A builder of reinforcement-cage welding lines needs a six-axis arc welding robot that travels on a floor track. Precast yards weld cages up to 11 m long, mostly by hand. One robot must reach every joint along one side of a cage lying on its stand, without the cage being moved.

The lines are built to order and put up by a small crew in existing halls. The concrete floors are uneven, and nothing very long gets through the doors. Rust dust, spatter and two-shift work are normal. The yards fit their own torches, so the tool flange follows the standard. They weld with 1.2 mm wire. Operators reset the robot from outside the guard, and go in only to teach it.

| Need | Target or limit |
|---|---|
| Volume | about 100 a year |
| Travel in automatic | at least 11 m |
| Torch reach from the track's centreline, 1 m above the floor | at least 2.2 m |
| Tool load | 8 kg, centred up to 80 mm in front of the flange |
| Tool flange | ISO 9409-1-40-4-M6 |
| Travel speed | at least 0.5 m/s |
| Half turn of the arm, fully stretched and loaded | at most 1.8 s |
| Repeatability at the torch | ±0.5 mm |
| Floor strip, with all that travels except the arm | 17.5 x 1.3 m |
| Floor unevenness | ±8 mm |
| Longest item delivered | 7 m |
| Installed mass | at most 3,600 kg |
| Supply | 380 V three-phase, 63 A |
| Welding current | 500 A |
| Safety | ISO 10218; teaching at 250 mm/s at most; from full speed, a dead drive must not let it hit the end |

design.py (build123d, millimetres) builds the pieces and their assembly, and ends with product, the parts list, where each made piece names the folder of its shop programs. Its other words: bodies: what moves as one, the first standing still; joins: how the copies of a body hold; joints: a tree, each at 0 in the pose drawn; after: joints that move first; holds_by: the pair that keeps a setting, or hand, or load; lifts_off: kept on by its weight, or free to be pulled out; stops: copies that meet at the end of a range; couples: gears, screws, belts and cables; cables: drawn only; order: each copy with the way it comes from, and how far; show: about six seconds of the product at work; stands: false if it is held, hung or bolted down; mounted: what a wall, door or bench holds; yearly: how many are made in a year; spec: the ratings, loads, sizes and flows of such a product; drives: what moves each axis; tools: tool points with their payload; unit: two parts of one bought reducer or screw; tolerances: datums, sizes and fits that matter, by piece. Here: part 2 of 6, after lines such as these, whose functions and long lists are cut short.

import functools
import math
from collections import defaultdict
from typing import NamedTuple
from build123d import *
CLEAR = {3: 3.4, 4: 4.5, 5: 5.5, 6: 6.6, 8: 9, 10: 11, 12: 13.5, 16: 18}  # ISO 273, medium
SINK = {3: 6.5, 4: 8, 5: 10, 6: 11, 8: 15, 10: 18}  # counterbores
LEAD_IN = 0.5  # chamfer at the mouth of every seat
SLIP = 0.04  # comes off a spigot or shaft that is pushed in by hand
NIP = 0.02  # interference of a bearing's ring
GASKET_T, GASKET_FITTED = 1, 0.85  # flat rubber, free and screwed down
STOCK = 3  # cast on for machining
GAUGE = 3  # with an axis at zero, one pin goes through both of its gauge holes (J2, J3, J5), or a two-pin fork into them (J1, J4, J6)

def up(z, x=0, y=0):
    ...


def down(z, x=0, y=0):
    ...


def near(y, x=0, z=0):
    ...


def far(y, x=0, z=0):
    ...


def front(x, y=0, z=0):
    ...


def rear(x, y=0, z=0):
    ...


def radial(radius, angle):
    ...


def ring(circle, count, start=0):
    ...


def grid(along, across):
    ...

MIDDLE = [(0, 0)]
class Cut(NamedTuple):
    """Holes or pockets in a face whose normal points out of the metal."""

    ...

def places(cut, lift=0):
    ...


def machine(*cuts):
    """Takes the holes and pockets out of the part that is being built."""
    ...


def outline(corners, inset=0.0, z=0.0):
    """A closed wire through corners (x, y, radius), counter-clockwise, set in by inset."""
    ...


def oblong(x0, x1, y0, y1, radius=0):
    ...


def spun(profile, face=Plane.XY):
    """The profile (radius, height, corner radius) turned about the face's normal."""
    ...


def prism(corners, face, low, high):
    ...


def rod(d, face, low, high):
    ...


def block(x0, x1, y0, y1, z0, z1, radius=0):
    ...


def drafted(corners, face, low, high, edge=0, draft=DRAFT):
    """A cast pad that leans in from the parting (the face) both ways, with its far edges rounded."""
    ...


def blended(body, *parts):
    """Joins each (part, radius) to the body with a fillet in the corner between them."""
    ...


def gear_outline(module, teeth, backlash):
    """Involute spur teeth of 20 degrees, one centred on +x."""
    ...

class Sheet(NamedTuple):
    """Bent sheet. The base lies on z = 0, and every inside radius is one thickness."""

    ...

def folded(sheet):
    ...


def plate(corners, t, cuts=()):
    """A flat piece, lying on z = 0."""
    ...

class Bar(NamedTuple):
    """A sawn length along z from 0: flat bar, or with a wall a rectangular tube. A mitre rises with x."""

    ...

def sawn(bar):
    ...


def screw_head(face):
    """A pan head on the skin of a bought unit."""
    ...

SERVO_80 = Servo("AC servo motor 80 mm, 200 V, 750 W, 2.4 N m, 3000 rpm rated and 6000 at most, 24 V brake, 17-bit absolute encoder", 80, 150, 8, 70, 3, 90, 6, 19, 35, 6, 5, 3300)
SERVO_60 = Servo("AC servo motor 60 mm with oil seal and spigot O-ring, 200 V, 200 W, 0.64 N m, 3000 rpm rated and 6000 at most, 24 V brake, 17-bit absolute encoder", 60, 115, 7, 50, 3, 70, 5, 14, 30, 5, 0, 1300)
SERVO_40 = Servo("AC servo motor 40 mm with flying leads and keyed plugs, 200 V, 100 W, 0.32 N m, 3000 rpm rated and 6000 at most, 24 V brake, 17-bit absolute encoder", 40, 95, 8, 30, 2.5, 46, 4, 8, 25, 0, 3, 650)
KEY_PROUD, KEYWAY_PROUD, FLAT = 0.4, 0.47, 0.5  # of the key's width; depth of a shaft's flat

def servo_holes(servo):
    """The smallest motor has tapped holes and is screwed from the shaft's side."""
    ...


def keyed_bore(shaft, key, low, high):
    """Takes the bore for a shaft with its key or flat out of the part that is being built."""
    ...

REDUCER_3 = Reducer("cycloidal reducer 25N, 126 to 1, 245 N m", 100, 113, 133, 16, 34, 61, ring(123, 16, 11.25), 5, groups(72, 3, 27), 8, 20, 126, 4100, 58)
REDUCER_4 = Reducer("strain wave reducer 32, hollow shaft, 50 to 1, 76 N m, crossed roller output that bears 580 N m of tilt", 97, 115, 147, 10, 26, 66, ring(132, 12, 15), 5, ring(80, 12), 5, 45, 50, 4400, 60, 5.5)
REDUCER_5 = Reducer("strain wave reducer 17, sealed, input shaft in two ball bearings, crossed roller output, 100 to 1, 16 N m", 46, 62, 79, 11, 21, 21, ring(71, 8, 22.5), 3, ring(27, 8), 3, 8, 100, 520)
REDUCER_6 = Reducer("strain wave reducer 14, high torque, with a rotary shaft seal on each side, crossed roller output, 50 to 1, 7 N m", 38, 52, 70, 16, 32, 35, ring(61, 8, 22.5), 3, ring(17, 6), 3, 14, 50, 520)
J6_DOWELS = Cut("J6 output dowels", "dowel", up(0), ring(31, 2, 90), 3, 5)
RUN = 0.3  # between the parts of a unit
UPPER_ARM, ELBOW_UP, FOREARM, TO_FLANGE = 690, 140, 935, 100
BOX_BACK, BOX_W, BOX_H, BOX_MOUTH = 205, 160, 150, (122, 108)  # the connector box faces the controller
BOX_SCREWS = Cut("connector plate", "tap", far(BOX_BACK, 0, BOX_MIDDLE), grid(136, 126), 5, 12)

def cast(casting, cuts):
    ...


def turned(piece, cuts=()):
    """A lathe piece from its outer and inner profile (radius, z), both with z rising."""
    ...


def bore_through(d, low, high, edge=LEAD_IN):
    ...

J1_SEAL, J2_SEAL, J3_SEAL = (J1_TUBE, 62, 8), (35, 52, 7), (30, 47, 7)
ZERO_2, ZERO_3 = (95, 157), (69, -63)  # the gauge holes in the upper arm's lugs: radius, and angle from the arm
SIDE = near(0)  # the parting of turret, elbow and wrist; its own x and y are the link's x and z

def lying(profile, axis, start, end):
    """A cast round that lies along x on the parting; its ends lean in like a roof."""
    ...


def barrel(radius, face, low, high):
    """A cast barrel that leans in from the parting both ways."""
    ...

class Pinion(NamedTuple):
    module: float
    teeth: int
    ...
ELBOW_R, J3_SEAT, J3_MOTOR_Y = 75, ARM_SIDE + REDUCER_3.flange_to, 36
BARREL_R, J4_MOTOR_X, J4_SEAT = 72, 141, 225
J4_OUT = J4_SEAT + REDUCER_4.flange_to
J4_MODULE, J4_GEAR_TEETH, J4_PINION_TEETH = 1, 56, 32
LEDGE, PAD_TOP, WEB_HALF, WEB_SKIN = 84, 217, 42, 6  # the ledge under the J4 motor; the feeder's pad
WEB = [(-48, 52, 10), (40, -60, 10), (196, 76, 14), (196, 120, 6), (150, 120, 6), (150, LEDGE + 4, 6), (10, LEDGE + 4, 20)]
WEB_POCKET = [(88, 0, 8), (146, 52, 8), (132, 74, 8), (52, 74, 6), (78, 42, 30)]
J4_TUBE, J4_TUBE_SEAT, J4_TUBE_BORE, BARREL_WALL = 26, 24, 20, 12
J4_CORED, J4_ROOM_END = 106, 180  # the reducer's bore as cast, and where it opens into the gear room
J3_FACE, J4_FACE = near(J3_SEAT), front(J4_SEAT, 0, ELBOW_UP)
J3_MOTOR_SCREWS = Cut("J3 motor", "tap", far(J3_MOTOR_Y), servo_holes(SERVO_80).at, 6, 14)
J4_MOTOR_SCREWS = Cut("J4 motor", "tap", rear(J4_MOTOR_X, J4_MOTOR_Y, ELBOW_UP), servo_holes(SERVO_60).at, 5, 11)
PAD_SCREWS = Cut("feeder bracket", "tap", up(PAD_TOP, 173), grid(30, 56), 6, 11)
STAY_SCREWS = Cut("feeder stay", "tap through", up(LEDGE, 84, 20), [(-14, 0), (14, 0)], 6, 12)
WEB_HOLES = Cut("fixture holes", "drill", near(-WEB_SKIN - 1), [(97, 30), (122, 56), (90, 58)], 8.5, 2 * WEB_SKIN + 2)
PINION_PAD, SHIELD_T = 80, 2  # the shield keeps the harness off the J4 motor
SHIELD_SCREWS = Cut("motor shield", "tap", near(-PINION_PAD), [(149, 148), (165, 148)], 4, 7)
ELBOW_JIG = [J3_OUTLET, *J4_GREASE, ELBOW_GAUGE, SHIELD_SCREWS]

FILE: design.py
ELBOW_CUTS = [
    Cut("J3 case face", "mill", J3_FACE, MIDDLE, 2 * ELBOW_R + 2, 0, STOCK, 102),
    Cut("J3 case bore", "seat", J3_FACE, MIDDLE, REDUCER_3.body, 32, 0, 102),
    Cut("J3 case", "tap", J3_FACE, REDUCER_3.case_at, 5, 14),
    Cut("J3 gauge hole", "dowel", J3_FACE, [radial(ZERO_3[0], ZERO_3[1] + 90)], GAUGE, 6),
    Cut("J3 motor face", "mill", J3_MOTOR_SCREWS.face, MIDDLE, 2 * ELBOW_R + 2, 0, WEB_HALF - J3_MOTOR_Y, 28),
    Cut("J3 motor seat", "seat", J3_MOTOR_SCREWS.face, MIDDLE, SERVO_80.spigot, SERVO_80.lip + 0.5, 0, 28),
    Cut("J3 seal seat", "seat", J3_MOTOR_SCREWS.face.offset(-SERVO_80.lip - 0.5), MIDDLE, J3_SEAL[1], J3_SEAL[2], 0, 28),
    Cut("input shaft hole", "mill", J3_MOTOR_SCREWS.face.offset(-SERVO_80.lip - 0.5 - J3_SEAL[2]), MIDDLE, 36, 10, 0, 28),
    J3_MOTOR_SCREWS,
    Cut("J4 case face", "mill", J4_FACE, MIDDLE, 2 * BARREL_R + 2, 0, 6, J4_CORED - 2),
    Cut("J4 case bore", "seat", J4_FACE, MIDDLE, REDUCER_4.body, J4_SEAT - J4_ROOM_END + 1, 0, J4_CORED - 2),
    Cut("J4 case", "tap", J4_FACE, REDUCER_4.case_at, REDUCER_4.case_screw, 16),
    Cut("inside the rear wall", "sink", front(J4_MOTOR_X + BARREL_WALL, 0, ELBOW_UP), MIDDLE, 32, 0, 3),
    Cut("cable tube seat", "ream", front(J4_MOTOR_X + BARREL_WALL, 0, ELBOW_UP), MIDDLE, J4_TUBE_SEAT, BARREL_WALL + 6),
    Cut("J4 motor face", "mill", rear(J4_MOTOR_X, -30, ELBOW_UP), MIDDLE, (104, 66, 10.5), 0, 6),
    Cut("J4 motor seat", "seat", J4_MOTOR_SCREWS.face, MIDDLE, SERVO_60.spigot, SERVO_60.lip + 0.5),
    Cut("pinion hole", "mill", J4_MOTOR_SCREWS.face.offset(-SERVO_60.lip - 0.5), MIDDLE, 38, 20),
    J4_MOTOR_SCREWS,
    Cut("feeder pad", "mill", PAD_SCREWS.face, MIDDLE, (80, 104, 12), 0, 5),
    PAD_SCREWS,
    Cut("stay seat", "mill", STAY_SCREWS.face, [(0, 8)], (60, 52, 11), 0, 5),
    STAY_SCREWS,
    WEB_HOLES,
]


@functools.cache
def elbow_casting():
    axis, back, nose = front(0, 0, ELBOW_UP), J4_MOTOR_X - 5, J4_SEAT + 5
    web = drafted(WEB, SIDE, -WEB_HALF, WEB_HALF, 4)
    pocket = drafted(WEB_POCKET, near(WEB_HALF + 1), 0, WEB_HALF + 1 - WEB_SKIN, 3, 3)
    head = blended(
        lying([(0, back - 1), (BARREL_R - 9, back - 1), (BARREL_R, back + 10, 8), (BARREL_R, nose + 1), (0, nose + 1)], axis, back, nose),
        (drafted(oblong(back + 1, 176, ELBOW_UP - 35, ELBOW_UP + 35, 8), SIDE, 0, PINION_PAD, 3), 6),  # behind the J4 pinion
        (drafted(oblong(148, 199, 190, PAD_TOP + 4, 5), SIDE, -42, 42, 2), 3),  # the feeder's pad
    )
    lug = drafted(oblong(170, 200, 48, 96, 6), SIDE, -20, 47, 2)
    outside = blended(blended(web, (barrel(ELBOW_R, SIDE, -J3_MOTOR_Y - STOCK, -J3_SEAT + STOCK), 6)).fuse(head), (lug, 3)).cut(pocket, pocket.mirror(Plane.XZ))
    mouth, wall = -J3_SEAT + STOCK, -J3_MOTOR_Y
    grease = spun([(0, wall - STOCK), (14, wall - STOCK), (14, wall + 19), (52, wall + 19, 5), (65, wall + 22, 8), (65, 36, 8), (52, 40), (52, mouth), (0, mouth)], SIDE)
    inner = J4_MOTOR_X + BARREL_WALL + 2
    gears = spun([(0, inner), (BARREL_R - 7, inner, 3), (BARREL_R - 7, J4_ROOM_END, 4), (J4_CORED / 2, J4_ROOM_END + 2), (J4_CORED / 2, nose), (0, nose)], axis)
    return outside, [grease, gears]


def make_elbow():
    return cast(elbow_casting(), ELBOW_CUTS + ELBOW_JIG)


SHIELD_HOLES = Cut("elbow", "drill", up(SHIELD_T), SHIELD_SCREWS.at, CLEAR[4], SHIELD_T)
SHIELD = [(46, 135, 4), (174, 135, 4), (168, 178, 4), (46, 162, 4)], SHIELD_T, [SHIELD_HOLES, Cut("cable ties", "drill", up(SHIELD_T), [(58, 146), (83, 146)], 9, SHIELD_T)]


def make_motor_shield():
    return plate(*SHIELD)


J4_INPUT_D, J4_INPUT_END, J4_BORE, J4_GEAR_T = 48, 79.5, 36, 10
J4_INPUT_HOLES = Cut("gear", "tap", down(-J4_INPUT_END), ring(42, 6), 3, 8)  # blind: the screws end 7 short of the reducer's case
J4_GEAR_PROFILE = (
    [(J4_MODULE * (J4_GEAR_TEETH + 2) / 2, 0), (J4_MODULE * (J4_GEAR_TEETH + 2) / 2, J4_GEAR_T + 3)],
    [(J4_BORE / 2, 0), (J4_BORE / 2, J4_GEAR_T), (J4_INPUT_D / 2, J4_GEAR_T), (J4_INPUT_D / 2, J4_GEAR_T + 2.5), (J4_INPUT_D / 2 + LEAD_IN, J4_GEAR_T + 3)],
)
J4_GEAR_HOLES = Cut("screws", "drill", down(0), J4_INPUT_HOLES.at, CLEAR[3], J4_GEAR_T)
J4_PINION = Pinion(J4_MODULE, J4_PINION_TEETH, 11, 26, 25, SERVO_60.shaft, SERVO_60.key, 4, 0.06)
J4_TUBE_L, J4_SEAL = 125, (J4_TUBE, 40, 7)
J4_TUBE_PROFILE = (
    [(J4_TUBE_SEAT / 2 - 0.5, 0), ((J4_TUBE_SEAT - SLIP) / 2, 1.5), ((J4_TUBE_SEAT - SLIP) / 2, BARREL_WALL), (J4_TUBE / 2, BARREL_WALL), (J4_TUBE / 2, J4_TUBE_L - 3), (J4_TUBE / 2 - 1, J4_TUBE_L)],
    bore_through(J4_TUBE_BORE, 0, J4_TUBE_L),
)


def make_j4_input():
    with BuildPart() as shaft:
        add(rod(REDUCER_4.bore, Plane.XY, -J4_INPUT_END, -1))
        add(rod(J4_INPUT_D - SLIP, Plane.XY, -J4_INPUT_END, -REDUCER_4.length - RUN))
        add(rod(J4_BORE, Plane.XY, -J4_INPUT_END, 0), mode=Mode.SUBTRACT)
        machine(J4_INPUT_HOLES)
    return shaft.part


def make_j4_gear():
    with BuildPart() as gear:
        extrude(gear_outline(J4_MODULE, J4_GEAR_TEETH, J4_PINION.backlash), J4_GEAR_T + 3)
        add(spun([(0, 0), *J4_GEAR_PROFILE[1], (0, J4_GEAR_T + 3)]), mode=Mode.SUBTRACT)
        machine(J4_GEAR_HOLES)
    return gear.part


def make_j4_tube():
    return turned(J4_TUBE_PROFILE)


# ---------------------------------------------------------------- forearm: turned pieces, z along J4 and measured from J3
COLLAR_R, HUB_FROM, HUB_SPIGOT, HUB_SEAT, HUB_NOSE, HUB_WALL, TUBE_FROM, TUBE_TO = 70, 271, 100, 291, 297, 319, 333, 590
COLLAR_FROM = J4_OUT - REDUCER_4.flange_from + 1  # the rim of the reducer's flange shows between barrel and collar
TUBE_D, TUBE_BORE, JOINT_D, JOINT_T, JOINT_SPIGOT, HUB_PLAY = 80, 60, 110, 25, 70, 0.1
J4_SEAL_Z = J4_OUT + 10 - J4_SEAL[2] - LEAD_IN
J4_FLANGE_PROFILE = (
    [(COLLAR_R - 1, COLLAR_FROM), (COLLAR_R, COLLAR_FROM + 1), (COLLAR_R, HUB_FROM - LEAD_IN), (COLLAR_R - LEAD_IN, HUB_FROM)],
    [
        (60, COLLAR_FROM), (60, J4_OUT - 3), (REDUCER_4.output / 2 + LEAD_IN, J4_OUT - 3), (REDUCER_4.output / 2, J4_OUT - 2.5), (REDUCER_4.output / 2, J4_OUT), (16, J4_OUT),
        (16, J4_SEAL_Z), (J4_SEAL[1] / 2, J4_SEAL_Z), (J4_SEAL[1] / 2, J4_OUT + 10 - LEAD_IN), (J4_SEAL[1] / 2 + LEAD_IN, J4_OUT + 10), (HUB_SPIGOT / 2, J4_OUT + 10), (HUB_SPIGOT / 2, HUB_FROM - LEAD_IN), (HUB_SPIGOT / 2 + LEAD_IN, HUB_FROM),
    ],
)
J4_FLANGE_HOLES = Cut("J4 output", "drill", up(J4_OUT + 10), REDUCER_4.output_at, CLEAR[REDUCER_4.output_screw], 10)
J4_FLANGE_CUTS = [J4_FLANGE_HOLES, Cut("hub", "tap", up(HUB_FROM), ring(120, 8, 22.5), 6, 12)]
J4_FLANGE_GAUGE = Cut("J4 gauge hole", "dowel", front(COLLAR_R, 0, COLLAR_FROM + 10), MIDDLE, GAUGE, 6)
HUB_PROFILE = (
    [
        (HUB_SPIGOT / 2 - 0.6, HUB_FROM - 3), ((HUB_SPIGOT - HUB_PLAY) / 2, HUB_FROM - 2.4), ((HUB_SPIGOT - HUB_PLAY) / 2, HUB_FROM), (COLLAR_R - LEAD_IN, HUB_FROM), (COLLAR_R, HUB_FROM + LEAD_IN),
        (COLLAR_R, HUB_NOSE), (COLLAR_R - 3, HUB_NOSE + 6), (53, HUB_NOSE + 19), (47, HUB_NOSE + 28), (TUBE_D / 2 + 3, TUBE_FROM + 2),
    ],
    [(41, HUB_FROM - 3), (41, HUB_WALL), (28, HUB_WALL), (28, TUBE_FROM), (TUBE_D / 2, TUBE_FROM), (TUBE_D / 2, TUBE_FROM + 1.5), (TUBE_D / 2 + LEAD_IN, TUBE_FROM + 2)],
)
HUB_HOLES = Cut("flange", "drill", up(HUB_SEAT), J4_FLANGE_CUTS[1].at, CLEAR[6], HUB_SEAT - HUB_FROM)
HUB_TUBE_HOLES = Cut("tube", "drill", down(HUB_WALL), ring(70, 10), CLEAR[5], TUBE_FROM - HUB_WALL)
HUB_CUTS = [Cut("screw pockets", "mill", HUB_HOLES.face, HUB_HOLES.at, 13, 0, 28), HUB_HOLES, HUB_TUBE_HOLES._replace(face=up(TUBE_FROM))]
TUBE_PROFILE = (
    [
        (TUBE_D / 2 - 0.6, TUBE_FROM), ((TUBE_D - SLIP) / 2, TUBE_FROM + 0.6), ((TUBE_D - SLIP) / 2, TUBE_TO - JOINT_T - 2), (TUBE_D / 2 + 2, TUBE_TO - JOINT_T), (JOINT_D / 2 - 2, TUBE_TO - JOINT_T),
        (JOINT_D / 2, TUBE_TO - JOINT_T + 2), (JOINT_D / 2, TUBE_TO - LEAD_IN), (JOINT_D / 2 - LEAD_IN, TUBE_TO), ((JOINT_SPIGOT - SLIP) / 2, TUBE_TO),
        ((JOINT_SPIGOT - SLIP) / 2, TUBE_TO + 2.4), (JOINT_SPIGOT / 2 - 0.6, TUBE_TO + 3),
    ],
    [(TUBE_BORE / 2, TUBE_FROM), (TUBE_BORE / 2, TUBE_TO + 3)],
)
TUBE_HOLES = Cut("wrist", "drill", down(TUBE_TO - JOINT_T), ring(96, 8, 22.5), CLEAR[5], JOINT_T)
TUBE_CUTS = [Cut("hub", "tap", down(TUBE_FROM), HUB_TUBE_HOLES.at, 5, 14), TUBE_HOLES._replace(face=up(TUBE_TO))]


def make_j4_flange():
    return turned(J4_FLANGE_PROFILE, [*J4_FLANGE_CUTS, J4_FLANGE_GAUGE])


def make_forearm_hub():
    return turned(HUB_PROFILE, HUB_CUTS)


def make_forearm_tube():
    return turned(TUBE_PROFILE, TUBE_CUTS)


# ---------------------------------------------------------------- wrist: origin where J4, J5 and J6 meet
WRIST_BACK, CHEEK_R, CHEEK_BACK, CHEEK_OUT, CHEEK_FLOOR, FORK_HALF, FORK_BACK = TUBE_TO - FOREARM, 50, -192, 58, 44, 37.5, -90
J5_MOTOR_X, J5_MOTOR_Y, J5_OUT = -135, 38, CHEEK_FLOOR - REDUCER_5.flange_from
COVER_T, COVER_SKIN, COVER_BEVEL = 12, 3, 4
COVER = [(CHEEK_BACK + 2, -48, 26), (48, -48, 48), (48, 48, 48), (CHEEK_BACK + 2, 48, 26)]
COVER_SCREWS = [(-172, -35), (-172, 35), (-70, -44), (-70, 44), (44, 0)]
SIDE_ROOM, SIDE_ROOM_AT = (214, 80, 40), [(-67, 0)]
COVER_ROOM, COVER_ROOM_AT = (196, 60, 30), [(-68, 0)]
STUB_SEAT, STUB_FLANGE, STUB_T, STUB_BORE, BEARING = 38, 56, 5, 18, (25, 37, 7)  # ball bearing 6805
BODY_HALF, BODY_BACK, BODY_BOX, J6_MOTOR, J6_SEAT = 35, -42, (66, 64, 8), 43, 54
J6_OUT = J6_SEAT + REDUCER_6.flange_to
J5_MOTOR_SLOTS = Cut("J5 motor slots", "mill", far(CHEEK_FLOOR, J5_MOTOR_X), servo_holes(SERVO_40).at, (7.5, 4.5, 2.25), CHEEK_FLOOR - J5_MOTOR_Y)
STUB_SCREWS = Cut("stub axle", "tap through", near(-CHEEK_FLOOR), ring(47, 4, 45), 3, CHEEK_FLOOR - FORK_HALF)
LINK_X, LINK, LINK_EAR = -70, (24, 40, 12), 4  # the connector block under the near cover
LINK_SCREWS = Cut("connector block", "tap through", near(-CHEEK_FLOOR, LINK_X), [(0, -25), (0, 25)], 3, CHEEK_FLOOR - FORK_HALF)
LINK_HOLES = LINK_SCREWS._replace(kind="drill", face=up(LINK_EAR), size=CLEAR[3], depth=LINK_EAR)
ZERO_5 = [(-33, 0)]  # under the near cover
WRIST_CUTS = [
    *[
        cut
        for face in (near(-CHEEK_OUT), far(CHEEK_OUT))
        for cut in (
            Cut("cover face", "mill", face, [(-74, 0)], (270, 120, 12), 0, STOCK),
            Cut("side room", "mill", face, SIDE_ROOM_AT, SIDE_ROOM, CHEEK_OUT - CHEEK_FLOOR),
            Cut("cover", "tap", face, COVER_SCREWS, 3, 9),
        )
    ],
    Cut("stub axle seat", "seat", STUB_SCREWS.face, MIDDLE, STUB_SEAT, CHEEK_FLOOR - FORK_HALF + 1),
    STUB_SCREWS,
    LINK_SCREWS,
    Cut("J5 gauge hole", "ream", STUB_SCREWS.face, ZERO_5, GAUGE, CHEEK_FLOOR - FORK_HALF),
    Cut("J5 motor face", "mill", near(J5_MOTOR_Y, J5_MOTOR_X), MIDDLE, (52, 48, 10.5), 0, STOCK),
    Cut("J5 case seat", "seat", far(CHEEK_FLOOR), MIDDLE, REDUCER_5.body, CHEEK_FLOOR - FORK_HALF + 1),
    Cut("J5 case", "tap through", far(CHEEK_FLOOR), REDUCER_5.case_at, 3, CHEEK_FLOOR - FORK_HALF),
    Cut("J5 motor spigot slot", "mill", J5_MOTOR_SLOTS.face, MIDDLE, (33, 30.2, 15.1), J5_MOTOR_SLOTS.depth),
    J5_MOTOR_SLOTS,
    Cut("joint face", "mill", rear(WRIST_BACK), MIDDLE, JOINT_D + 4, 0, 5, 58),
    Cut("joint seat", "seat", rear(WRIST_BACK), MIDDLE, JOINT_SPIGOT, 4, 0, 58),
    Cut("forearm tube", "tap", rear(WRIST_BACK), TUBE_HOLES.at, 5, 13),
]


def squircle(x, wide, tall, fullness):
    """A section across x: 2 is an ellipse, 5 is nearly square."""
    ways = [radial(1, 7.5 + 15 * k) for k in range(24)]
    reach = [(abs(c) ** fullness + abs(s) ** fullness) ** (-1 / fullness) for c, s in ways]
    return Wire([Edge.make_spline([(x, wide * r * c, tall * r * s) for r, (c, s) in zip(reach, ways)], periodic=True, parameters=list(range(25)))])


WRIST_SHOULDER = [(-228, 38.5, 38.5, 2), (-216, 41, 40.5, 2.1), (-204, 46, 43, 2.4), (-192, 51, 45.5, 2.8), (-180, 54, 46.5, 3), (-168, 55, 46.5, 3)]  # x, half width, half height, fullness


@functools.cache
def wrist_casting():
    rim, neck = JOINT_D / 2, TUBE_D / 2
    outside = blended(
        lying([(0, WRIST_BACK - 5), (rim, WRIST_BACK - 5), (rim, WRIST_BACK + 22, 6), (neck, WRIST_BACK + 36, 14), (neck, -190), (0, -190)], front(0), WRIST_BACK - 4, 0),
        (Solid.make_loft([squircle(*row) for row in WRIST_SHOULDER]), 20),
        (drafted([(CHEEK_BACK, -CHEEK_R, 28), (CHEEK_R, -CHEEK_R, CHEEK_R), (CHEEK_R, CHEEK_R, CHEEK_R), (CHEEK_BACK, CHEEK_R, 28)], SIDE, -CHEEK_OUT - STOCK, CHEEK_OUT + STOCK), 6),
    )
    motor = prism(oblong(J5_MOTOR_X - 31, J5_MOTOR_X + 31, -28, 28, 12), SIDE, STOCK - J5_MOTOR_Y, CHEEK_OUT + STOCK)
    fork = prism([(FORK_BACK, -FORK_HALF, 12), (CHEEK_R + 2, -FORK_HALF), (CHEEK_R + 2, FORK_HALF), (FORK_BACK, FORK_HALF, 12)], Plane.XY, -CHEEK_R - 2, CHEEK_R + 2)
    way = spun([(0, WRIST_BACK - 5), (31, WRIST_BACK - 5), (31, -200, 20), (24, -176, 20), (24, J5_MOTOR_X), (0, J5_MOTOR_X)], front(0))
    return outside, [motor.fuse(way), fork]


def make_wrist_housing():
    return cast(wrist_casting(), WRIST_CUTS)


COVER_HOLES = Cut("screws", "drill", up(COVER_T - 4), COVER_SCREWS, CLEAR[3], COVER_T - 4)
COVER_CUTS = [Cut("belt room", "mill", down(0), COVER_ROOM_AT, COVER_ROOM, COVER_T - COVER_SKIN), Cut("screw heads", "sink", COVER_HOLES.face, COVER_SCREWS, SINK[3], 0, 4), COVER_HOLES]


def bevelled(corners, height, bevel, cuts):
    """A milled lid with a bevel round its top."""
    with BuildPart() as lid:
        extrude(Face(outline(corners)), height)
        chamfer(lid.faces().sort_by(Axis.Z)[-1].edges(), bevel)
        machine(*cuts)
    return lid.part


def make_wrist_cover():
    return bevelled(COVER, COVER_T, COVER_BEVEL, COVER_CUTS)


def make_wrist_gasket():
    with BuildPart() as gasket:
        with BuildSketch():
            add(Face(outline(COVER)))
            with Locations(SIDE_ROOM_AT):
                SlotOverall(*SIDE_ROOM[:2], mode=Mode.SUBTRACT)
            with Locations(COVER_SCREWS):
                Circle(CLEAR[3] / 2, mode=Mode.SUBTRACT)
        extrude(amount=GASKET_T)
    return gasket.part


# The reducer alone locates J5. The stub axle is centred by the bearing before its screws are tightened, and slides in the inner ring (g6).
STUB_PLAY, STUB_FLOAT = 0.4, 0.5  # in its seat; between its shoulder and the bearing
STUB_NOSE, STUB_D, STUB_SPIGOT = CHEEK_FLOOR - BODY_HALF, BEARING[0] - NIP, STUB_SEAT - STUB_PLAY
STUB_PROFILE = (
    [
        (STUB_FLANGE / 2, -STUB_T), (STUB_FLANGE / 2, 0), (STUB_SPIGOT / 2, 0), (STUB_SPIGOT / 2, 6), (STUB_SPIGOT / 2 - 0.6, 6.6), (14, 6.6), (14, STUB_NOSE - STUB_FLOAT),
        (STUB_D / 2, STUB_NOSE - STUB_FLOAT), (STUB_D / 2, STUB_NOSE + BEARING[2] - LEAD_IN), (BEARING[0] / 2 - LEAD_IN, STUB_NOSE + BEARING[2]),
    ],
    bore_through(STUB_BORE, -STUB_T, STUB_NOSE + BEARING[2], 1),
)
STUB_HOLES = Cut("flange", "drill", down(-STUB_T), STUB_SCREWS.at, CLEAR[3], STUB_T)


def make_stub_axle():
    return turned(STUB_PROFILE, [STUB_HOLES])


def make_cable_bush():
    """Lines the stub axle's bore, in its coordinates; four slit fingers snap out at the far end."""
    r, end = STUB_BORE / 2 - 0.1, STUB_NOSE + BEARING[2]
    with BuildPart() as bush:
        add(spun([(7.5, -STUB_T - 1.5, 1), (r + 2, -STUB_T - 1.5), (r + 2, -STUB_T), (r, -STUB_T), (r, end - 0.3), (r + 0.7, end - 0.3), (r - 0.5, end + 1.7), (7.5, end + 1.7)]))
        with BuildSketch(up(end - 12)):
            Rectangle(2 * STUB_BORE, 2)
            Rectangle(2, 2 * STUB_BORE)
        extrude(amount=14, mode=Mode.SUBTRACT)
    return bush.part


def make_wrist_connector():
    """Six keyed sockets: two for the harness, and two for each motor's leads."""
    long, wide, high = LINK
    with BuildPart() as link:
        add(block(-long / 2, long / 2, -wide / 2, wide / 2, 0, high, 1.5))
        add(block(-5, 5, -wide / 2 - 9, wide / 2 + 9, 0, LINK_EAR, 3))
        machine(LINK_HOLES)
    return link.part


BELT_PITCH, BELT_W, BELT_Y, PULLEY_TEETH, PULLEY_HUB, BELT_LINE, TOOTH_R = 3, 6, 62.5, 24, 16, 0.38, 0.85  # HTD 3M
PULLEY_R = PULLEY_TEETH * BELT_PITCH / (2 * math.pi) - BELT_LINE
PULLEY_SCREW = Cut("set screw", "tap through", front(PULLEY_HUB / 2, 0, -6.2), MIDDLE, 3, PULLEY_HUB / 2 - 3)


def make_pulley():
    face = BELT_W / 2 + 0.3
    with BuildPart() as pulley:
        with BuildSketch():
            Circle(PULLEY_R)
            with PolarLocations(PULLEY_R - 0.3, PULLEY_TEETH):
                Circle(TOOTH_R + 0.1, mode=Mode.SUBTRACT)
        extrude(amount=face, both=True)
        add([rod(26, Plane.XY, face, face + 0.8), rod(26, Plane.XY, -face - 0.8, -face), rod(PULLEY_HUB, Plane.XY, -8.2, -face)])
        add(rod(SERVO_40.shaft, Plane.XY, -9, 9), mode=Mode.SUBTRACT)
        machine(PULLEY_SCREW)
    return pulley.part


def make_belt():
    span, inside = -J5_MOTOR_X, PULLEY_R - 0.3
    ends = [(x + u, v) for x, start in ((0, 270), (-span, 90)) for u, v in (radial(inside, start + 360 * k / PULLEY_TEETH) for k in range(PULLEY_TEETH // 2 + 1))]
    runs = [(-BELT_PITCH * k, side * inside) for k in range(1, round(span / BELT_PITCH)) for side in (1, -1)]
    with BuildPart() as belt:
        with BuildSketch():
            with Locations((-span / 2, 0)):
                SlotCenterToCenter(span, 2 * PULLEY_R + 2.4)
                SlotCenterToCenter(span, 2 * PULLEY_R, mode=Mode.SUBTRACT)
            with Locations(ends + runs):
                Circle(TOOTH_R)
        extrude(amount=BELT_W / 2, both=True)
    return belt.part


def make_j5_input():
    end, r = J5_OUT - BELT_Y - 3, (REDUCER_5.bore - SLIP / 2) / 2
    with BuildPart() as shaft:
        add(rod(2 * r, Plane.XY, end, -9.3))
        add(block(r - FLAT, r, -r, r, end, -REDUCER_5.length), mode=Mode.SUBTRACT)
    return shaft.part


J6_CENTRE = Cut("centre screw", "drill", up(-13), MIDDLE, CLEAR[3], 6)  # draws the wave generator onto the end of the motor's shaft


def make_j6_input():
    with BuildPart() as generator:
        add(rod(REDUCER_6.bore, Plane.XY, -REDUCER_6.length + 1, -9.3))
        keyed_bore(SERVO_40.shaft, 0, -REDUCER_6.length, J6_MOTOR + SERVO_40.reach - J6_OUT)
        machine(J6_CENTRE, J6_CENTRE._replace(size=SINK[3], depth=0, over=4))
    return generator.part


MOTOR_ROOM, J5_WALL = (52, 48, 11), 27.5
J5_OUTPUT = Cut("J5 output", "drill", near(J5_WALL), REDUCER_5.output_at, CLEAR[3], J5_OUT - J5_WALL)
J6_MOTOR_HOLES = Cut("J6 motor", "drill", front(J6_MOTOR + 3.5), servo_holes(SERVO_40).at, CLEAR[4], 3.5)
CAP_SCREWS = Cut("cap", "tap", rear(BODY_BACK), grid(54, 52), 3, 10)
BODY_GAUGE = Cut("J6 gauge hole", "dowel", up(REDUCER_6.flange / 2, J6_SEAT - 6), MIDDLE, GAUGE, 5, 1)
BODY_CUTS = [
    Cut("cap face", "mill", CAP_SCREWS.face, MIDDLE, (90, 90, 12), 0, 4),
    Cut("J6 motor face", "mill", rear(J6_MOTOR), MIDDLE, (46, 44, 8.5), 0, STOCK, 22),
    CAP_SCREWS,
    Cut("J6 case face", "mill", front(J6_SEAT), MIDDLE, 76, 0, 4, 22),
    Cut("J6 case seat", "seat", front(J6_SEAT), MIDDLE, REDUCER_6.body, 3.5, 0, 22),
    Cut("J6 motor seat", "mill", front(J6_SEAT - 3.5), MIDDLE, SERVO_40.spigot, J6_SEAT - 3.5 - J6_MOTOR, 0, 22),
    Cut("screw heads", "sink", J6_MOTOR_HOLES.face, J6_MOTOR_HOLES.at, SINK[4], 0, J6_SEAT - J6_MOTOR - 3.5),
    J6_MOTOR_HOLES,
    Cut("J6 case", "tap", front(J6_SEAT), REDUCER_6.case_at, 3, 11),
    Cut("bearing face", "mill", near(-BODY_HALF), MIDDLE, 60, 0, STOCK),
    Cut("bearing seat", "seat", near(-BODY_HALF), MIDDLE, BEARING[1] - NIP, BEARING[2]),
    Cut("cable hole", "mill", near(BEARING[2] - BODY_HALF), MIDDLE, 34, 3),
    Cut("J5 gauge hole", "dowel", near(-BODY_BOX[0] / 2), ZERO_5, GAUGE, 4, 1),
    Cut("J5 screw face", "mill", J5_OUTPUT.face, MIDDLE, 33.5, 0, 2),
    Cut("J5 face", "mill", far(BODY_HALF), MIDDLE, 60, 0, STOCK),
    Cut("J5 output seat", "seat", far(BODY_HALF), MIDDLE, REDUCER_5.output, BODY_HALF - J5_OUT),
    J5_OUTPUT._replace(face=far(J5_OUT)),
]


@functools.cache
def wrist_body_casting():
    wide, tall, corner = BODY_BOX
    nose = REDUCER_6.flange / 2
    outside = blended(
        drafted([(BODY_BACK - 3.5, -tall / 2 - 0.5, 9), (36, -tall / 2 - 0.5, 12), (36, tall / 2 + 0.5, 12), (BODY_BACK - 3.5, tall / 2 + 0.5, 9)], SIDE, -wide / 2, wide / 2, 4),
        (lying([(0, 12), (nose - 4, 12), (nose, 34, 20), (nose, J6_SEAT + 4), (0, J6_SEAT + 4)], front(0), 0, J6_SEAT + 3.5), 3),
        (barrel(28, SIDE, -BODY_HALF - STOCK, BODY_HALF + STOCK), 3),
    )
    across, high, radius = MOTOR_ROOM
    room = prism(oblong(-across / 2, across / 2, -high / 2, high / 2, radius), front(0), BODY_BACK - 4, J6_MOTOR - STOCK)
    return outside, [room.fuse(rod(22, front(0), 0, J6_SEAT + 4))]


def make_wrist_body():
    return cast(wrist_body_casting(), [*BODY_CUTS, BODY_GAUGE])


CAP_H, CAP_BEVEL = 16, 3
CAP = oblong(-BODY_BOX[0] / 2, BODY_BOX[0] / 2, -BODY_BOX[1] / 2, BODY_BOX[1] / 2, BODY_BOX[2])
CAP_HOLES = Cut("screws", "drill", up(CAP_H - 4), CAP_SCREWS.at, CLEAR[3], CAP_H - 4)
CAP_CUTS = [Cut("encoder room", "mill", down(0), MIDDLE, MOTOR_ROOM, CAP_H - COVER_SKIN), Cut("screw heads", "sink", CAP_HOLES.face, CAP_HOLES.at, SINK[3], 0, 4), CAP_HOLES]


def make_wrist_cap():
    return bevelled(CAP, CAP_H, CAP_BEVEL, CAP_CUTS)


# ISO 9409-1-40-4-M6 tool flange; z along J6, measured from J5
FLANGE_R, FLANGE_RECESS, FLANGE_FLOOR = 28, 25, J6_OUT + 5
FLANGE_PILOT, FLANGE_STEP = 50 - SLIP / 2, TO_FLANGE - 6  # h8
FLANGE_PROFILE = (
    [
        (FLANGE_R - LEAD_IN, J6_OUT - 3), (FLANGE_R, J6_OUT - 2.5), (FLANGE_R, FLANGE_STEP), (FLANGE_PILOT / 2, FLANGE_STEP),
        (FLANGE_PILOT / 2, TO_FLANGE - LEAD_IN), (FLANGE_PILOT / 2 - LEAD_IN, TO_FLANGE),
    ],
    [
        (REDUCER_6.output / 2 + LEAD_IN, J6_OUT - 3), (REDUCER_6.output / 2, J6_OUT - 2.5), (REDUCER_6.output / 2, J6_OUT), (5, J6_OUT), (5, FLANGE_FLOOR),
        (FLANGE_RECESS / 2, FLANGE_FLOOR), (FLANGE_RECESS / 2, TO_FLANGE - LEAD_IN), (FLANGE_RECESS / 2 + LEAD_IN, TO_FLANGE),
    ],
)

FLANGE_HOLES = Cut("J6 output", "drill", up(FLANGE_FLOOR), REDUCER_6.output_at, CLEAR[3], FLANGE_FLOOR - J6_OUT)
FLANGE_TOOL = Cut("tool", "tap through", up(TO_FLANGE), ring(40, 4, 45), 6, TO_FLANGE - J6_OUT + 3)
FLANGE_DOWEL = Cut("tool dowel", "ream", up(TO_FLANGE), [(20, 0)], 6, FLANGE_TOOL.depth)
FLANGE_CUTS = [FLANGE_HOLES, FLANGE_TOOL, FLANGE_DOWEL]
DOWEL_SLOT_W, DOWEL_SLOT_L = J6_DOWELS.size + SLIP, 3.6  # radial: the recess centres the flange, and the dowels only clock it
FLANGE_SLOTS = Cut("J6 dowel slots", "mill", down(J6_OUT), J6_DOWELS.at, (DOWEL_SLOT_W, DOWEL_SLOT_L, DOWEL_SLOT_W / 2), 5.5)
SLOT_FLANKS = [{"at": list((at * Pos(side * DOWEL_SLOT_W / 2, 0)).position), "place": 0.02} for at in places(FLANGE_SLOTS, -FLANGE_SLOTS.depth / 2) for side in (-1, 1)]
FLANGE_GAUGE = Cut("J6 gauge hole", "dowel", far(FLANGE_R, 0, J6_OUT + 3.5), MIDDLE, GAUGE, 5)


def make_tool_flange():
    return turned(FLANGE_PROFILE, [*FLANGE_CUTS, FLANGE_SLOTS, FLANGE_GAUGE])


# ---------------------------------------------------------------- torch, in the wrist body's coordinates: x along J6
MOUNT_D, MOUNT_END, INSULATOR_D, INSULATOR_T, BRACKET_T, BRACKET_W = 60, 165, 46, 13, 20, 46
BRACKET_FROM, CLAMP_FROM, CLAMP_TO = MOUNT_END + INSULATOR_T, 268, 302
TORCH_OUT, TORCH_SEAT, CLAMP_GAP, CLAMP_T = 133, 24, 1, 28
NECK_D, NECK_BEND_AT, NECK_RADIUS, NECK_ANGLE, NECK_END, NOZZLE_L = 18, 500, 70, 42, 70, 85
MOUNT_HOLES = Cut("flange", "drill", up(TO_FLANGE + 10), FLANGE_TOOL.at, CLEAR[6], 10)
MOUNT_SCREWS = Cut("bracket", "tap through", up(MOUNT_END), ring(30, 4), 5, 15)
INSULATOR_PROFILE = ([(INSULATOR_D / 2, MOUNT_END), (INSULATOR_D / 2, BRACKET_FROM)], [])
SLEEVE_D, SLEEVE_L, COLLAR_D, SLEEVE_COLLAR = 7, BRACKET_T + 8, 15, 1.5  # these keep welding current from passing the insulator through the screws
DOWEL_CIRCLE = 18  # inside the wells of the mount's own screws, which leaves each hole a wall of 3.5
MOUNT_DOWELS = Cut("dowels", "dowel", up(MOUNT_END), ring(DOWEL_CIRCLE, 2, 45), 4, 5)  # a quarter turn from the bracket's, so that no metal bridges the insulator
BRACKET_DOWELS = MOUNT_DOWELS._replace(face=rear(BRACKET_FROM))
INSULATOR_CUTS = [
    Cut("screws", "drill", up(BRACKET_FROM), MOUNT_SCREWS.at, SLEEVE_D, INSULATOR_T),
    *(MOUNT_DOWELS._replace(face=face, at=ring(DOWEL_CIRCLE, 2, -45), depth=5.5) for face in (down(MOUNT_END), up(BRACKET_FROM))),
]
BRACKET = [
    (BRACKET_FROM, -25, 3), (BRACKET_FROM + BRACKET_T, -25, 3), (BRACKET_FROM + BRACKET_T, 70, 14), (CLAMP_TO, 70, 20), (CLAMP_TO, TORCH_OUT - CLAMP_GAP / 2),
    (CLAMP_FROM, TORCH_OUT - CLAMP_GAP / 2), (CLAMP_FROM, 95, 11), (BRACKET_FROM, 95, 26),
]
BRACKET_HOLES = Cut("mount", "drill", front(BRACKET_FROM + BRACKET_T), MOUNT_SCREWS.at, SLEEVE_D, BRACKET_T)
TORCH_BORE = Cut("torch seat", "mill", front(CLAMP_TO, 0, TORCH_OUT), MIDDLE, TORCH_SEAT, CLAMP_TO - CLAMP_FROM)
CLAMP_SCREWS = Cut("clamp", "tap", up(TORCH_OUT - CLAMP_GAP / 2, (CLAMP_FROM + CLAMP_TO) / 2), [(0, -17), (0, 17)], 5, 14)
TORCH_DOWEL = Cut("torch dowel", "dowel", up(TORCH_OUT - TORCH_SEAT / 2, CLAMP_SCREWS.face.origin.X), MIDDLE, 4, 6, 1)  # clocks the bent neck
BRACKET_CUTS = [BRACKET_HOLES._replace(face=rear(BRACKET_FROM)), BRACKET_DOWELS, TORCH_BORE, CLAMP_SCREWS, TORCH_DOWEL]
CLAMP_HOLES = Cut("screws", "drill", CLAMP_SCREWS.face.offset(CLAMP_GAP + 19), CLAMP_SCREWS.at, CLEAR[5], 19)
CLAMP_BLOCK = (CLAMP_FROM, CLAMP_TO, -BRACKET_W / 2, BRACKET_W / 2, TORCH_OUT + CLAMP_GAP / 2, TORCH_OUT + CLAMP_GAP / 2 + CLAMP_T)
CLAMP_CUTS = [TORCH_BORE, Cut("screw heads", "sink", CLAMP_HOLES.face, CLAMP_HOLES.at, SINK[5], 0, CLAMP_T - 19), CLAMP_HOLES]


def make_collision_mount():
    r = MOUNT_D / 2
    with BuildPart() as mount:
        add(spun([(0, TO_FLANGE), (r, TO_FLANGE, 1), (r, 122), (r - 1, 122), (r - 1, 150), (r, 150), (r, 156), (r - 4, MOUNT_END), (0, MOUNT_END)]))
        add(rod(FLANGE_RECESS - SLIP, Plane.XY, TO_FLANGE - 4, TO_FLANGE))
        machine(MOUNT_HOLES, MOUNT_HOLES._replace(size=SINK[6], depth=0, over=MOUNT_END), MOUNT_SCREWS, MOUNT_DOWELS)
        machine(FLANGE_DOWEL._replace(face=down(TO_FLANGE), depth=7))
    return mount.part


def make_insulator():
    return turned(INSULATOR_PROFILE, INSULATOR_CUTS)


def make_screw_sleeve():
    r = SLEEVE_D / 2 - 0.1
    with BuildPart() as sleeve:
        add(spun([(2.6, -SLEEVE_L), (r, -SLEEVE_L), (r, 0), (COLLAR_D / 2, 0), (COLLAR_D / 2, SLEEVE_COLLAR), (2.6, SLEEVE_COLLAR)]))
    return sleeve.part


def make_torch_bracket():
    with BuildPart() as bracket:
        add(prism(BRACKET, SIDE, -BRACKET_W / 2, BRACKET_W / 2))
        machine(*BRACKET_CUTS)
    return bracket.part


def make_torch_clamp():
    with BuildPart() as clamp:
        add(block(*CLAMP_BLOCK))
        machine(*CLAMP_CUTS)
    return clamp.part


NECK_WAY = Vector(math.cos(math.radians(NECK_ANGLE)), 0, -math.sin(math.radians(NECK_ANGLE)))
NECK_BENT = Vector(NECK_BEND_AT - NECK_RADIUS * NECK_WAY.Z, 0, TORCH_OUT - NECK_RADIUS * (1 - NECK_WAY.X))
NOZZLE = Plane(NECK_BENT + NECK_WAY * NECK_END, (0, 1, 0), NECK_WAY)
HANDLE_FROM = 175


def make_torch():
    r = TORCH_SEAT / 2
    with BuildPart() as torch:
        add(spun([
            (0, HANDLE_FROM), (17, HANDLE_FROM), (22, HANDLE_FROM + 8), (22, HANDLE_FROM + 28), (19, HANDLE_FROM + 32), (19, CLAMP_FROM), (r, CLAMP_FROM),
            (r, CLAMP_TO + 30), (NECK_D / 2, CLAMP_TO + 40), (NECK_D / 2, NECK_BEND_AT), (0, NECK_BEND_AT),
        ], front(0, 0, TORCH_OUT)))
        with BuildSketch(front(NECK_BEND_AT, 0, TORCH_OUT)):
            Circle(NECK_D / 2)
        revolve(axis=Axis((NECK_BEND_AT, 0, TORCH_OUT - NECK_RADIUS), (0, 1, 0)), revolution_arc=NECK_ANGLE)
        add(rod(NECK_D, NOZZLE, -NECK_END, 30))
        add(spun([(0, 30), (5, 30), (4, NOZZLE_L - 8), (2, NOZZLE_L - 1), (0, NOZZLE_L - 1)], NOZZLE))  # contact tip
        add(rod(TORCH_DOWEL.size, TORCH_DOWEL.face, 0, 4.5), mode=Mode.SUBTRACT)
    return torch.part


def make_nozzle():
    r = NECK_D / 2
    with BuildPart() as nozzle:
        add(spun([(r, 0), (13, 0), (13, 10), (11, 10), (11, 12), (13, 12), (13, 34), (11, 34), (11, 36), (12, 36), (12, NOZZLE_L - 22), (9, NOZZLE_L), (7.5, NOZZLE_L), (r, NOZZLE_L - 22)]))
    return nozzle.part


# ---------------------------------------------------------------- wire feeder, in the elbow's coordinates
FEEDER_BACK, FEEDER_FRONT, FEEDER_HALF, FEEDER_UNDER, FEEDER_TOP, FEEDER_PLATE_T, STAY_T = -20, 272, 85, 274, 456, 8, 4
SHELF_Z = FEEDER_UNDER - FEEDER_PLATE_T
HOSE_Z, HOSE_DROOP, GUARD_FROM, GUARD_TO, EURO = 342, 7, 110, 280, 33
SADDLE_SCREWS = Cut("feeder plate", "drill", up(SHELF_Z - PAD_TOP, 173), grid(30, 142), CLEAR[6], STAY_T)
SADDLE_HOLES = Cut("elbow", "drill", up(STAY_T, 173), PAD_SCREWS.at, CLEAR[6], STAY_T)
SADDLE_WING = [(0, SHELF_Z - PAD_TOP - STAY_T / 2), (36, SHELF_Z - PAD_TOP - STAY_T / 2)]
SADDLE = Sheet(STAY_T, (146, 200, -49, 49), {"+y": SADDLE_WING, "-y": SADDLE_WING}, (SADDLE_HOLES, SADDLE_SCREWS))
STAY_HOLES = Cut("elbow", "drill", up(STAY_T, 84, 20), STAY_SCREWS.at, CLEAR[6], STAY_T)
STAY_TOP = Cut("feeder plate", "drill", up(SHELF_Z - LEDGE, 84, 66), STAY_SCREWS.at, CLEAR[6], STAY_T)
STAY = Sheet(STAY_T, (58, 110, 8, 42), {"+y": [(0, SHELF_Z - LEDGE - STAY_T / 2), (40, SHELF_Z - LEDGE - STAY_T / 2)]}, (STAY_HOLES, STAY_TOP))
FEEDER_PLATE = oblong(FEEDER_BACK, FEEDER_FRONT, -FEEDER_HALF, FEEDER_HALF, 8)
FEEDER_PLATE_HOLES = Cut("brackets", "drill", up(FEEDER_PLATE_T), [(p.position.X, p.position.Y) for cut in (SADDLE_SCREWS, STAY_TOP) for p in places(cut)], CLEAR[6], FEEDER_PLATE_T)
FEEDER_FEET = Cut("feeder", "drill", down(0, (FEEDER_BACK + FEEDER_FRONT) / 2), grid(264, 146), CLEAR[6], FEEDER_PLATE_T)
FEEDER_PLATE_CUTS = [FEEDER_PLATE_HOLES, FEEDER_FEET._replace(face=up(FEEDER_PLATE_T, (FEEDER_BACK + FEEDER_FRONT) / 2))]
FEEDER_THREADS = Cut("feet", "tap through", FEEDER_FEET.face.offset(-FEEDER_UNDER), FEEDER_FEET.at, 6, 16)
FEEDER_RISE = 9  # of its feet
WASHERS = {6: (6.4, 12, 1.6), 8: (8.4, 16, 1.6), 10: (10.5, 20, 2), 16: (17, 30, 3)}  # ISO 7089
WIDE_WASHER = (5.3, COLLAR_D, 1.2)  # ISO 7093


def make_feeder_saddle():
    return folded(SADDLE)


def make_feeder_stay():
    return folded(STAY)


def make_feeder_plate():
    return plate(FEEDER_PLATE, FEEDER_PLATE_T, FEEDER_PLATE_CUTS)


def make_feeder_case():
    low = FEEDER_UNDER + FEEDER_RISE
    with BuildPart() as case:
        add(prism(oblong(-FEEDER_HALF, FEEDER_HALF, low, FEEDER_TOP, 8), front(0), FEEDER_BACK, FEEDER_FRONT - 6))
        add([rod(18, Plane(place), -FEEDER_RISE, 0) for place in places(FEEDER_THREADS)])
        add([rod(16, rear(FEEDER_BACK, y, 305), 0, 22) for y in (-62, -38, -14)])  # couplings for gas, water in and water out
        louvres = [(x, z) for x in (50, 130, 210) for z in (318, 338, 412, 432)]
        add([prism(oblong(x - 27, x + 27, z - 5, z + 1, 2), near(-FEEDER_HALF), -8, 0) for x, z in louvres], mode=Mode.SUBTRACT)
        add([prism([(-FEEDER_HALF - 6, z + 1), (-FEEDER_HALF, z + 1), (-FEEDER_HALF, z + 9), (-FEEDER_HALF - 6, z + 4, 2)], front(x), -29, 29) for x, z in louvres])  # their hoods
        add([screw_head(side(way * FEEDER_HALF, x, 297)) for side, way in ((near, -1), (far, 1)) for x in (33, 219)])
        machine(FEEDER_THREADS)
    return case.part


def make_feeder_front():
    with BuildPart() as panel:
        add(prism(oblong(-FEEDER_HALF, FEEDER_HALF, FEEDER_UNDER + FEEDER_RISE, FEEDER_TOP, 8), front(0), FEEDER_FRONT - 6, FEEDER_FRONT))
        add(spun([(0, 0), (30, 0), (30, 10), (EURO / 2, 10), (EURO / 2, 26), (0, 26)], front(FEEDER_FRONT, 0, HOSE_Z)))  # Euro torch socket, M33 x 2
        add([rod(14, front(FEEDER_FRONT, y, 300), 0, 30) for y in (-50, -25)])  # water couplings
        add([screw_head(front(FEEDER_FRONT, y, z)) for y, z in ((-68, 305), (17, 305), (38, 330), (17, 372))])
    return panel.part


def make_feeder_lid():
    with BuildPart() as lid:
        add(prism([(FEEDER_FRONT, 378), (FEEDER_FRONT + 30, 378, 4), (FEEDER_FRONT + 30, 440, 8), (FEEDER_FRONT + 12, FEEDER_TOP), (FEEDER_FRONT, FEEDER_TOP)], SIDE, -70, 10))
    return lid.part


PLUG_FROM = FEEDER_FRONT + 10
HOSE_END = Plane((PLUG_FROM + 54, 0, HOSE_Z), (0, 1, 0), (1, 0, -math.tan(math.radians(HOSE_DROOP))))


def make_hose_plug():
    with BuildPart() as plug:
        add(spun([(0, 17), (EURO / 2, 17), (EURO / 2, 0), (26, 0, 2), (26, 60, 3), (0, 60)], front(PLUG_FROM, 0, HOSE_Z)))
        add(spun([(0, 0), (22, 0), (20, GUARD_FROM), (0, GUARD_FROM)], HOSE_END))
    return plug.part


def make_hose_spring():
    coils = [(r, z + dz) for z in range(GUARD_FROM + 60, GUARD_TO - 8, 9) for r, dz in ((16, 0), (19.5, 2), (19.5, 5), (16, 7))]
    with BuildPart() as guard:
        add(spun([(0, GUARD_FROM), (19, GUARD_FROM), (19, GUARD_FROM + 55), *coils, (16, GUARD_TO), (0, GUARD_TO)], HOSE_END))
    return guard.part


# ---------------------------------------------------------------- connector plate and encoder battery board
PANEL_T, BOARD_T, SPACER_H = 4, 1.6, 10
SOCKET_THREAD, SOCKET_AT, POWER_THREAD, POWER_AT = 30, (-30, -22), 36, (30, -22)  # two sizes, so that the plugs cannot be swapped
BATTERY_BOARD, BATTERY_AT, BATTERY_HOLES, CELL_AT = (80, 36), (0, 28), grid(70, 26), (0, 7)
PANEL = oblong(-BOX_W / 2 + 3, BOX_W / 2 - 3, -BOX_H / 2 + 2, BOX_H / 2 - 4, 6)
PANEL_HOLES = Cut("base", "drill", up(PANEL_T), BOX_SCREWS.at, CLEAR[5], PANEL_T)
PANEL_SPACERS = Cut("board", "tap through", down(0, *BATTERY_AT), BATTERY_HOLES, 3, PANEL_T)
PANEL_CUTS = [PANEL_HOLES, *(Cut("sockets", "drill", up(PANEL_T), [at], d + 0.5, PANEL_T) for d, at in ((SOCKET_THREAD, SOCKET_AT), (POWER_THREAD, POWER_AT))), PANEL_SPACERS]


def make_connector_plate():
    return plate(PANEL, PANEL_T, PANEL_CUTS)


def make_socket(d):
    """Keyed circular socket with the mating plug on it."""
    r = d / 2
    with BuildPart() as socket:
        add(spun([(0, -16), (r, -16), (r, 0), (r + 6, 0), (r + 6, 4), (r + 2, 4), (r + 2, 10), (r + 5, 10), (r + 5, 28, 1), (r + 1, 30), (r, 52), (r - 4, 58), (0, 58)]))
    return socket.part


def make_board(size, holes):
    with BuildPart() as board:
        with BuildSketch():
            Rectangle(*size)
            with Locations(holes):
                Circle(1.6, mode=Mode.SUBTRACT)
        extrude(amount=BOARD_T)
    return board.part


def make_battery_board():
    with BuildPart() as board:
        add(make_board(BATTERY_BOARD, BATTERY_HOLES))
        machine(Cut("holder's pegs", "drill", up(BOARD_T, *CELL_AT), grid(46.5, 12)[1::2], 2.6, BOARD_T))
    return board.part


SPACER_THREAD, SPACER_STUD = Cut("board", "tap through", up(SPACER_H), MIDDLE, 3, 7), 4


def make_spacer():
    with BuildPart() as spacer:
        with BuildSketch():
            RegularPolygon(2.75, 6, major_radius=False)
        extrude(amount=SPACER_H)
        add(rod(3, Plane.XY, -SPACER_STUD, 0))
        machine(SPACER_THREAD)
    return spacer.part


# ================================================================ the track
SECTIONS = [6000, 6000, 2240]
STARTS = [sum(SECTIONS[:k]) for k in range(len(SECTIONS))]
TRACK_L, BED_HALF, BED_UNDER, BED_H, END_T = sum(SECTIONS), 300, 40, 200, 22
BED_TOP = BED_UNDER + BED_H
BEAM_W, BEAM_WALL, BEAM_R, DECK_T, CROSS_T = 80, 8, 12, 10, 10
BEAM_VENT = Cut("vent", "drill", near(-BED_H / 2, 0, 100), MIDDLE, 6, BEAM_WALL)  # in the underside: the end plates shut the tube before it goes into the furnace
DECK_HALF = BED_HALF - BEAM_W
WINDOW, WINDOW_X, WINDOW_Y = (142, 130, 3), 136, 135
FOOT_FIRST, FOOT_PITCH, FOOT_L, FOOT_OUT, FOOT_UNDER, FOOT_PLATE_T, GUSSET_T, GUSSET_H = 180, 940, 164, 122, 40, 20, 12, 140
JACK_OUT, JACK_D, JACK_FLATS, JACK_L, JACK_HEAD, FLOOR_T = 62, 30, 36, 91, 16, 18  # the jacks lower the bed by 10 or raise it by 14, with the lock nut still on full thread
JACK_BORE = 22  # the floor plates are anchored first; the bed then shifts 3 each way round its hold-down screws
STRIP_W, STRIP_T, RAIL_X, RAIL_PITCH = 40, 12, 270, 80
STRIP_STOCK = 3  # comes off the welded bed; what stays beside the seat is the shoulder that rail or rack is pushed against
RAILS = {"Long rail": 6000, "Middle rail": 5200, "Short rail": 3040}  # their joints lie off the bed's splices, and not side by side
RAIL_RUNS = {1: ("Middle rail", "Long rail", "Short rail"), -1: ("Short rail", "Long rail", "Middle rail")}
RAIL_Z, RAIL_W, RAIL_H, RAIL_WAIST, RAIL_SINK = BED_TOP + STRIP_T, 28, 26, 20.5, 12
RACK_MODULE, RACK_TEETH, RACK_SIZE, RACK_X, RACK_FROM, RACK_COUNT, RACK_SCREWS = 2, 160, 24, 4, 680, 13, 8
RACK_L, RACK_HOLE_X, RACK_STRIP_W = math.pi * RACK_MODULE * RACK_TEETH, 9, 30
SHORT_RACK_TEETH = 60  # at the far end, so that the pinion stays in mesh when the buffer is crushed
TROUGH_X, TROUGH_W, TROUGH_H, TROUGH_FOOT, TROUGH_T, TROUGH_FROM = -135, 130, 63, 40, 5, 255
CABLE_ENTRY = (100, 100, 20)  # takes a grommet
SPLICE_X, SPLICE_Z, KEY_W, KEY_H = 180, 100, 12, 8  # DIN 6880 key steel
BUFFER_D, BUFFER_L, BUFFER_Z, POST_W, POST_T, POST_UNDER, POST_TOP = 30, 45, 353, 60, 50, 60, 366  # the buffer takes the whole edge of the carriage plate; the skid passes over the post


def foot_places(length):
    return list(range(FOOT_FIRST, length, FOOT_PITCH))


def beam(length):
    return Bar(BEAM_W, BED_H, length - 2 * END_T, BEAM_WALL, BEAM_R, cuts=(BEAM_VENT,))


def make_long_beam():
    return sawn(beam(SECTIONS[0]))


def make_short_beam():
    return sawn(beam(SECTIONS[2]))


def deck(length):
    """Windows at both ends give a hand the way to the splice bolts."""
    windows = [(x, y) for x in (-WINDOW_X, WINDOW_X) for y in (WINDOW_Y, length - WINDOW_Y)]
    return oblong(-DECK_HALF, DECK_HALF, END_T, length - END_T), DECK_T, [Cut("windows", "drill", up(DECK_T), windows, WINDOW, DECK_T)]


def make_long_deck():
    return plate(*deck(SECTIONS[0]))


def make_short_deck():
    return plate(*deck(SECTIONS[2]))


CROSS_H = BED_H - DECK_T - 15
CROSS = [(-DECK_HALF, 0), (DECK_HALF, 0), (DECK_HALF, CROSS_H - 15), (DECK_HALF - 15, CROSS_H), (15 - DECK_HALF, CROSS_H), (-DECK_HALF, CROSS_H - 15)], CROSS_T
FITTED_D, FITTED_L, FITTED_SHANK = 17, 70, 43  # DIN 609 M16: two of them set each splice sideways, the key sets its height
END_HOLES = Cut("splice bolts", "drill", up(END_T), [(-SPLICE_X, z) for z in (-SPLICE_Z / 2, SPLICE_Z / 2)], CLEAR[16], END_T)
END_FITTED = Cut("fitted bolts", "ream", up(END_T), [(-x, z) for x, z in END_HOLES.at], FITTED_D, END_T)
END_PLATE = oblong(-BED_HALF, BED_HALF, -BED_H / 2, BED_H / 2), END_T
END_KEY_SCREWS = Cut("key screws", "tap", up(END_T - KEY_H / 2), [(x, 0) for x in (-280, -95, 95, 280)], 4, 10)
END_CUTS = [Cut("key groove", "mill", up(END_T), MIDDLE, (2 * BED_HALF + 14, KEY_W, 5), KEY_H / 2), END_HOLES, END_FITTED, END_KEY_SCREWS]
KEY_L, KEY_SINK = 590, 4.4
KEY_HOLES = Cut("screws", "drill", far(KEY_H / 2 - KEY_SINK, 0, KEY_L / 2), [(0, x) for x, _ in END_KEY_SCREWS.at], CLEAR[4], KEY_H - KEY_SINK)
SPLICE_KEY = Bar(KEY_W, KEY_H, KEY_L, cuts=(Cut("screw heads", "sink", KEY_HOLES.face, KEY_HOLES.at, SINK[4], 0, KEY_SINK), KEY_HOLES))


def make_cross_plate():
    return plate(*CROSS)


def make_end_plate():
    return plate(*END_PLATE, END_CUTS)


def make_splice_key():
    return sawn(SPLICE_KEY)


def make_fitted_bolt():
    with BuildPart() as bolt:
        with BuildSketch():
            RegularPolygon(12, 6, major_radius=False)
        extrude(amount=10)
        add(spun([(0, -FITTED_L), (7, -FITTED_L), (8, 1 - FITTED_L), (8, -FITTED_SHANK), (FITTED_D / 2, 1 - FITTED_SHANK), (FITTED_D / 2, 0), (0, 0)]))
    return bolt.part


def rail_holes(length):
    return list(range(RAIL_PITCH // 2, length, RAIL_PITCH))


def strip(width, length, holes, x, thread, seated):
    """A seat for rail or rack: its face is +y, and its shoulder stands on +x."""
    face = far((STRIP_T - STRIP_STOCK) / 2)
    return Bar(width, STRIP_T + STRIP_STOCK, length, cuts=(
        Cut("seat", "mill", face, [((seated - width) / 2, -length / 2)], (width, length + 2, 0), 0, STRIP_STOCK),
        Cut("screws", "tap through", face, [(x, -z) for z in holes], thread, STRIP_T),
    ))


# The strips are laid in lengths that the gantry cuts in one stroke
RAIL_STRIPS = {"Long rail strip": SECTIONS[2], "Short rail strip": SECTIONS[0] - 2 * SECTIONS[2]}
RACK_STRIP_L = 1975
RACK_STRIPS = {  # length, and where each begins
    "First rack strip": (RACK_STRIP_L, [0]), "Second rack strip": (RACK_STRIP_L, [STARTS[1] + 2 * RACK_L * k for k in range(-2, 3)]), "Third rack strip": (SECTIONS[2], STARTS[2:]),
}


def rail_strip(name):
    return strip(STRIP_W, RAIL_STRIPS[name], rail_holes(RAIL_STRIPS[name]), 0, 8, RAIL_W)


def rack_strip(name):
    step, (length, starts) = RACK_L / RACK_SCREWS, RACK_STRIPS[name]
    holes = [RACK_FROM + step * (k + 0.5) - starts[0] for k in range(-5, RACK_COUNT * RACK_SCREWS + 4)]
    return strip(RACK_STRIP_W, length, [y for y in holes if 0 < y < length], RACK_SIZE / 2 - RACK_HOLE_X, 6, RACK_SIZE)


def make_long_rail_strip():
    return sawn(rail_strip("Long rail strip"))


def make_short_rail_strip():
    return sawn(rail_strip("Short rail strip"))


def make_first_rack_strip():
    return sawn(rack_strip("First rack strip"))


def make_second_rack_strip():
    return sawn(rack_strip("Second rack strip"))


def make_third_rack_strip():
    return sawn(rack_strip("Third rack strip"))


TROUGH_L = SECTIONS[0] - 2 * TROUGH_FROM


def make_trough_angle():
    with BuildPart() as angle:
        with BuildSketch():
            Polygon((0, 0), (TROUGH_FOOT, 0), (TROUGH_FOOT, TROUGH_T), (TROUGH_T, TROUGH_T), (TROUGH_T, TROUGH_H), (0, TROUGH_H), align=None)
        extrude(amount=TROUGH_L)
    return angle.part
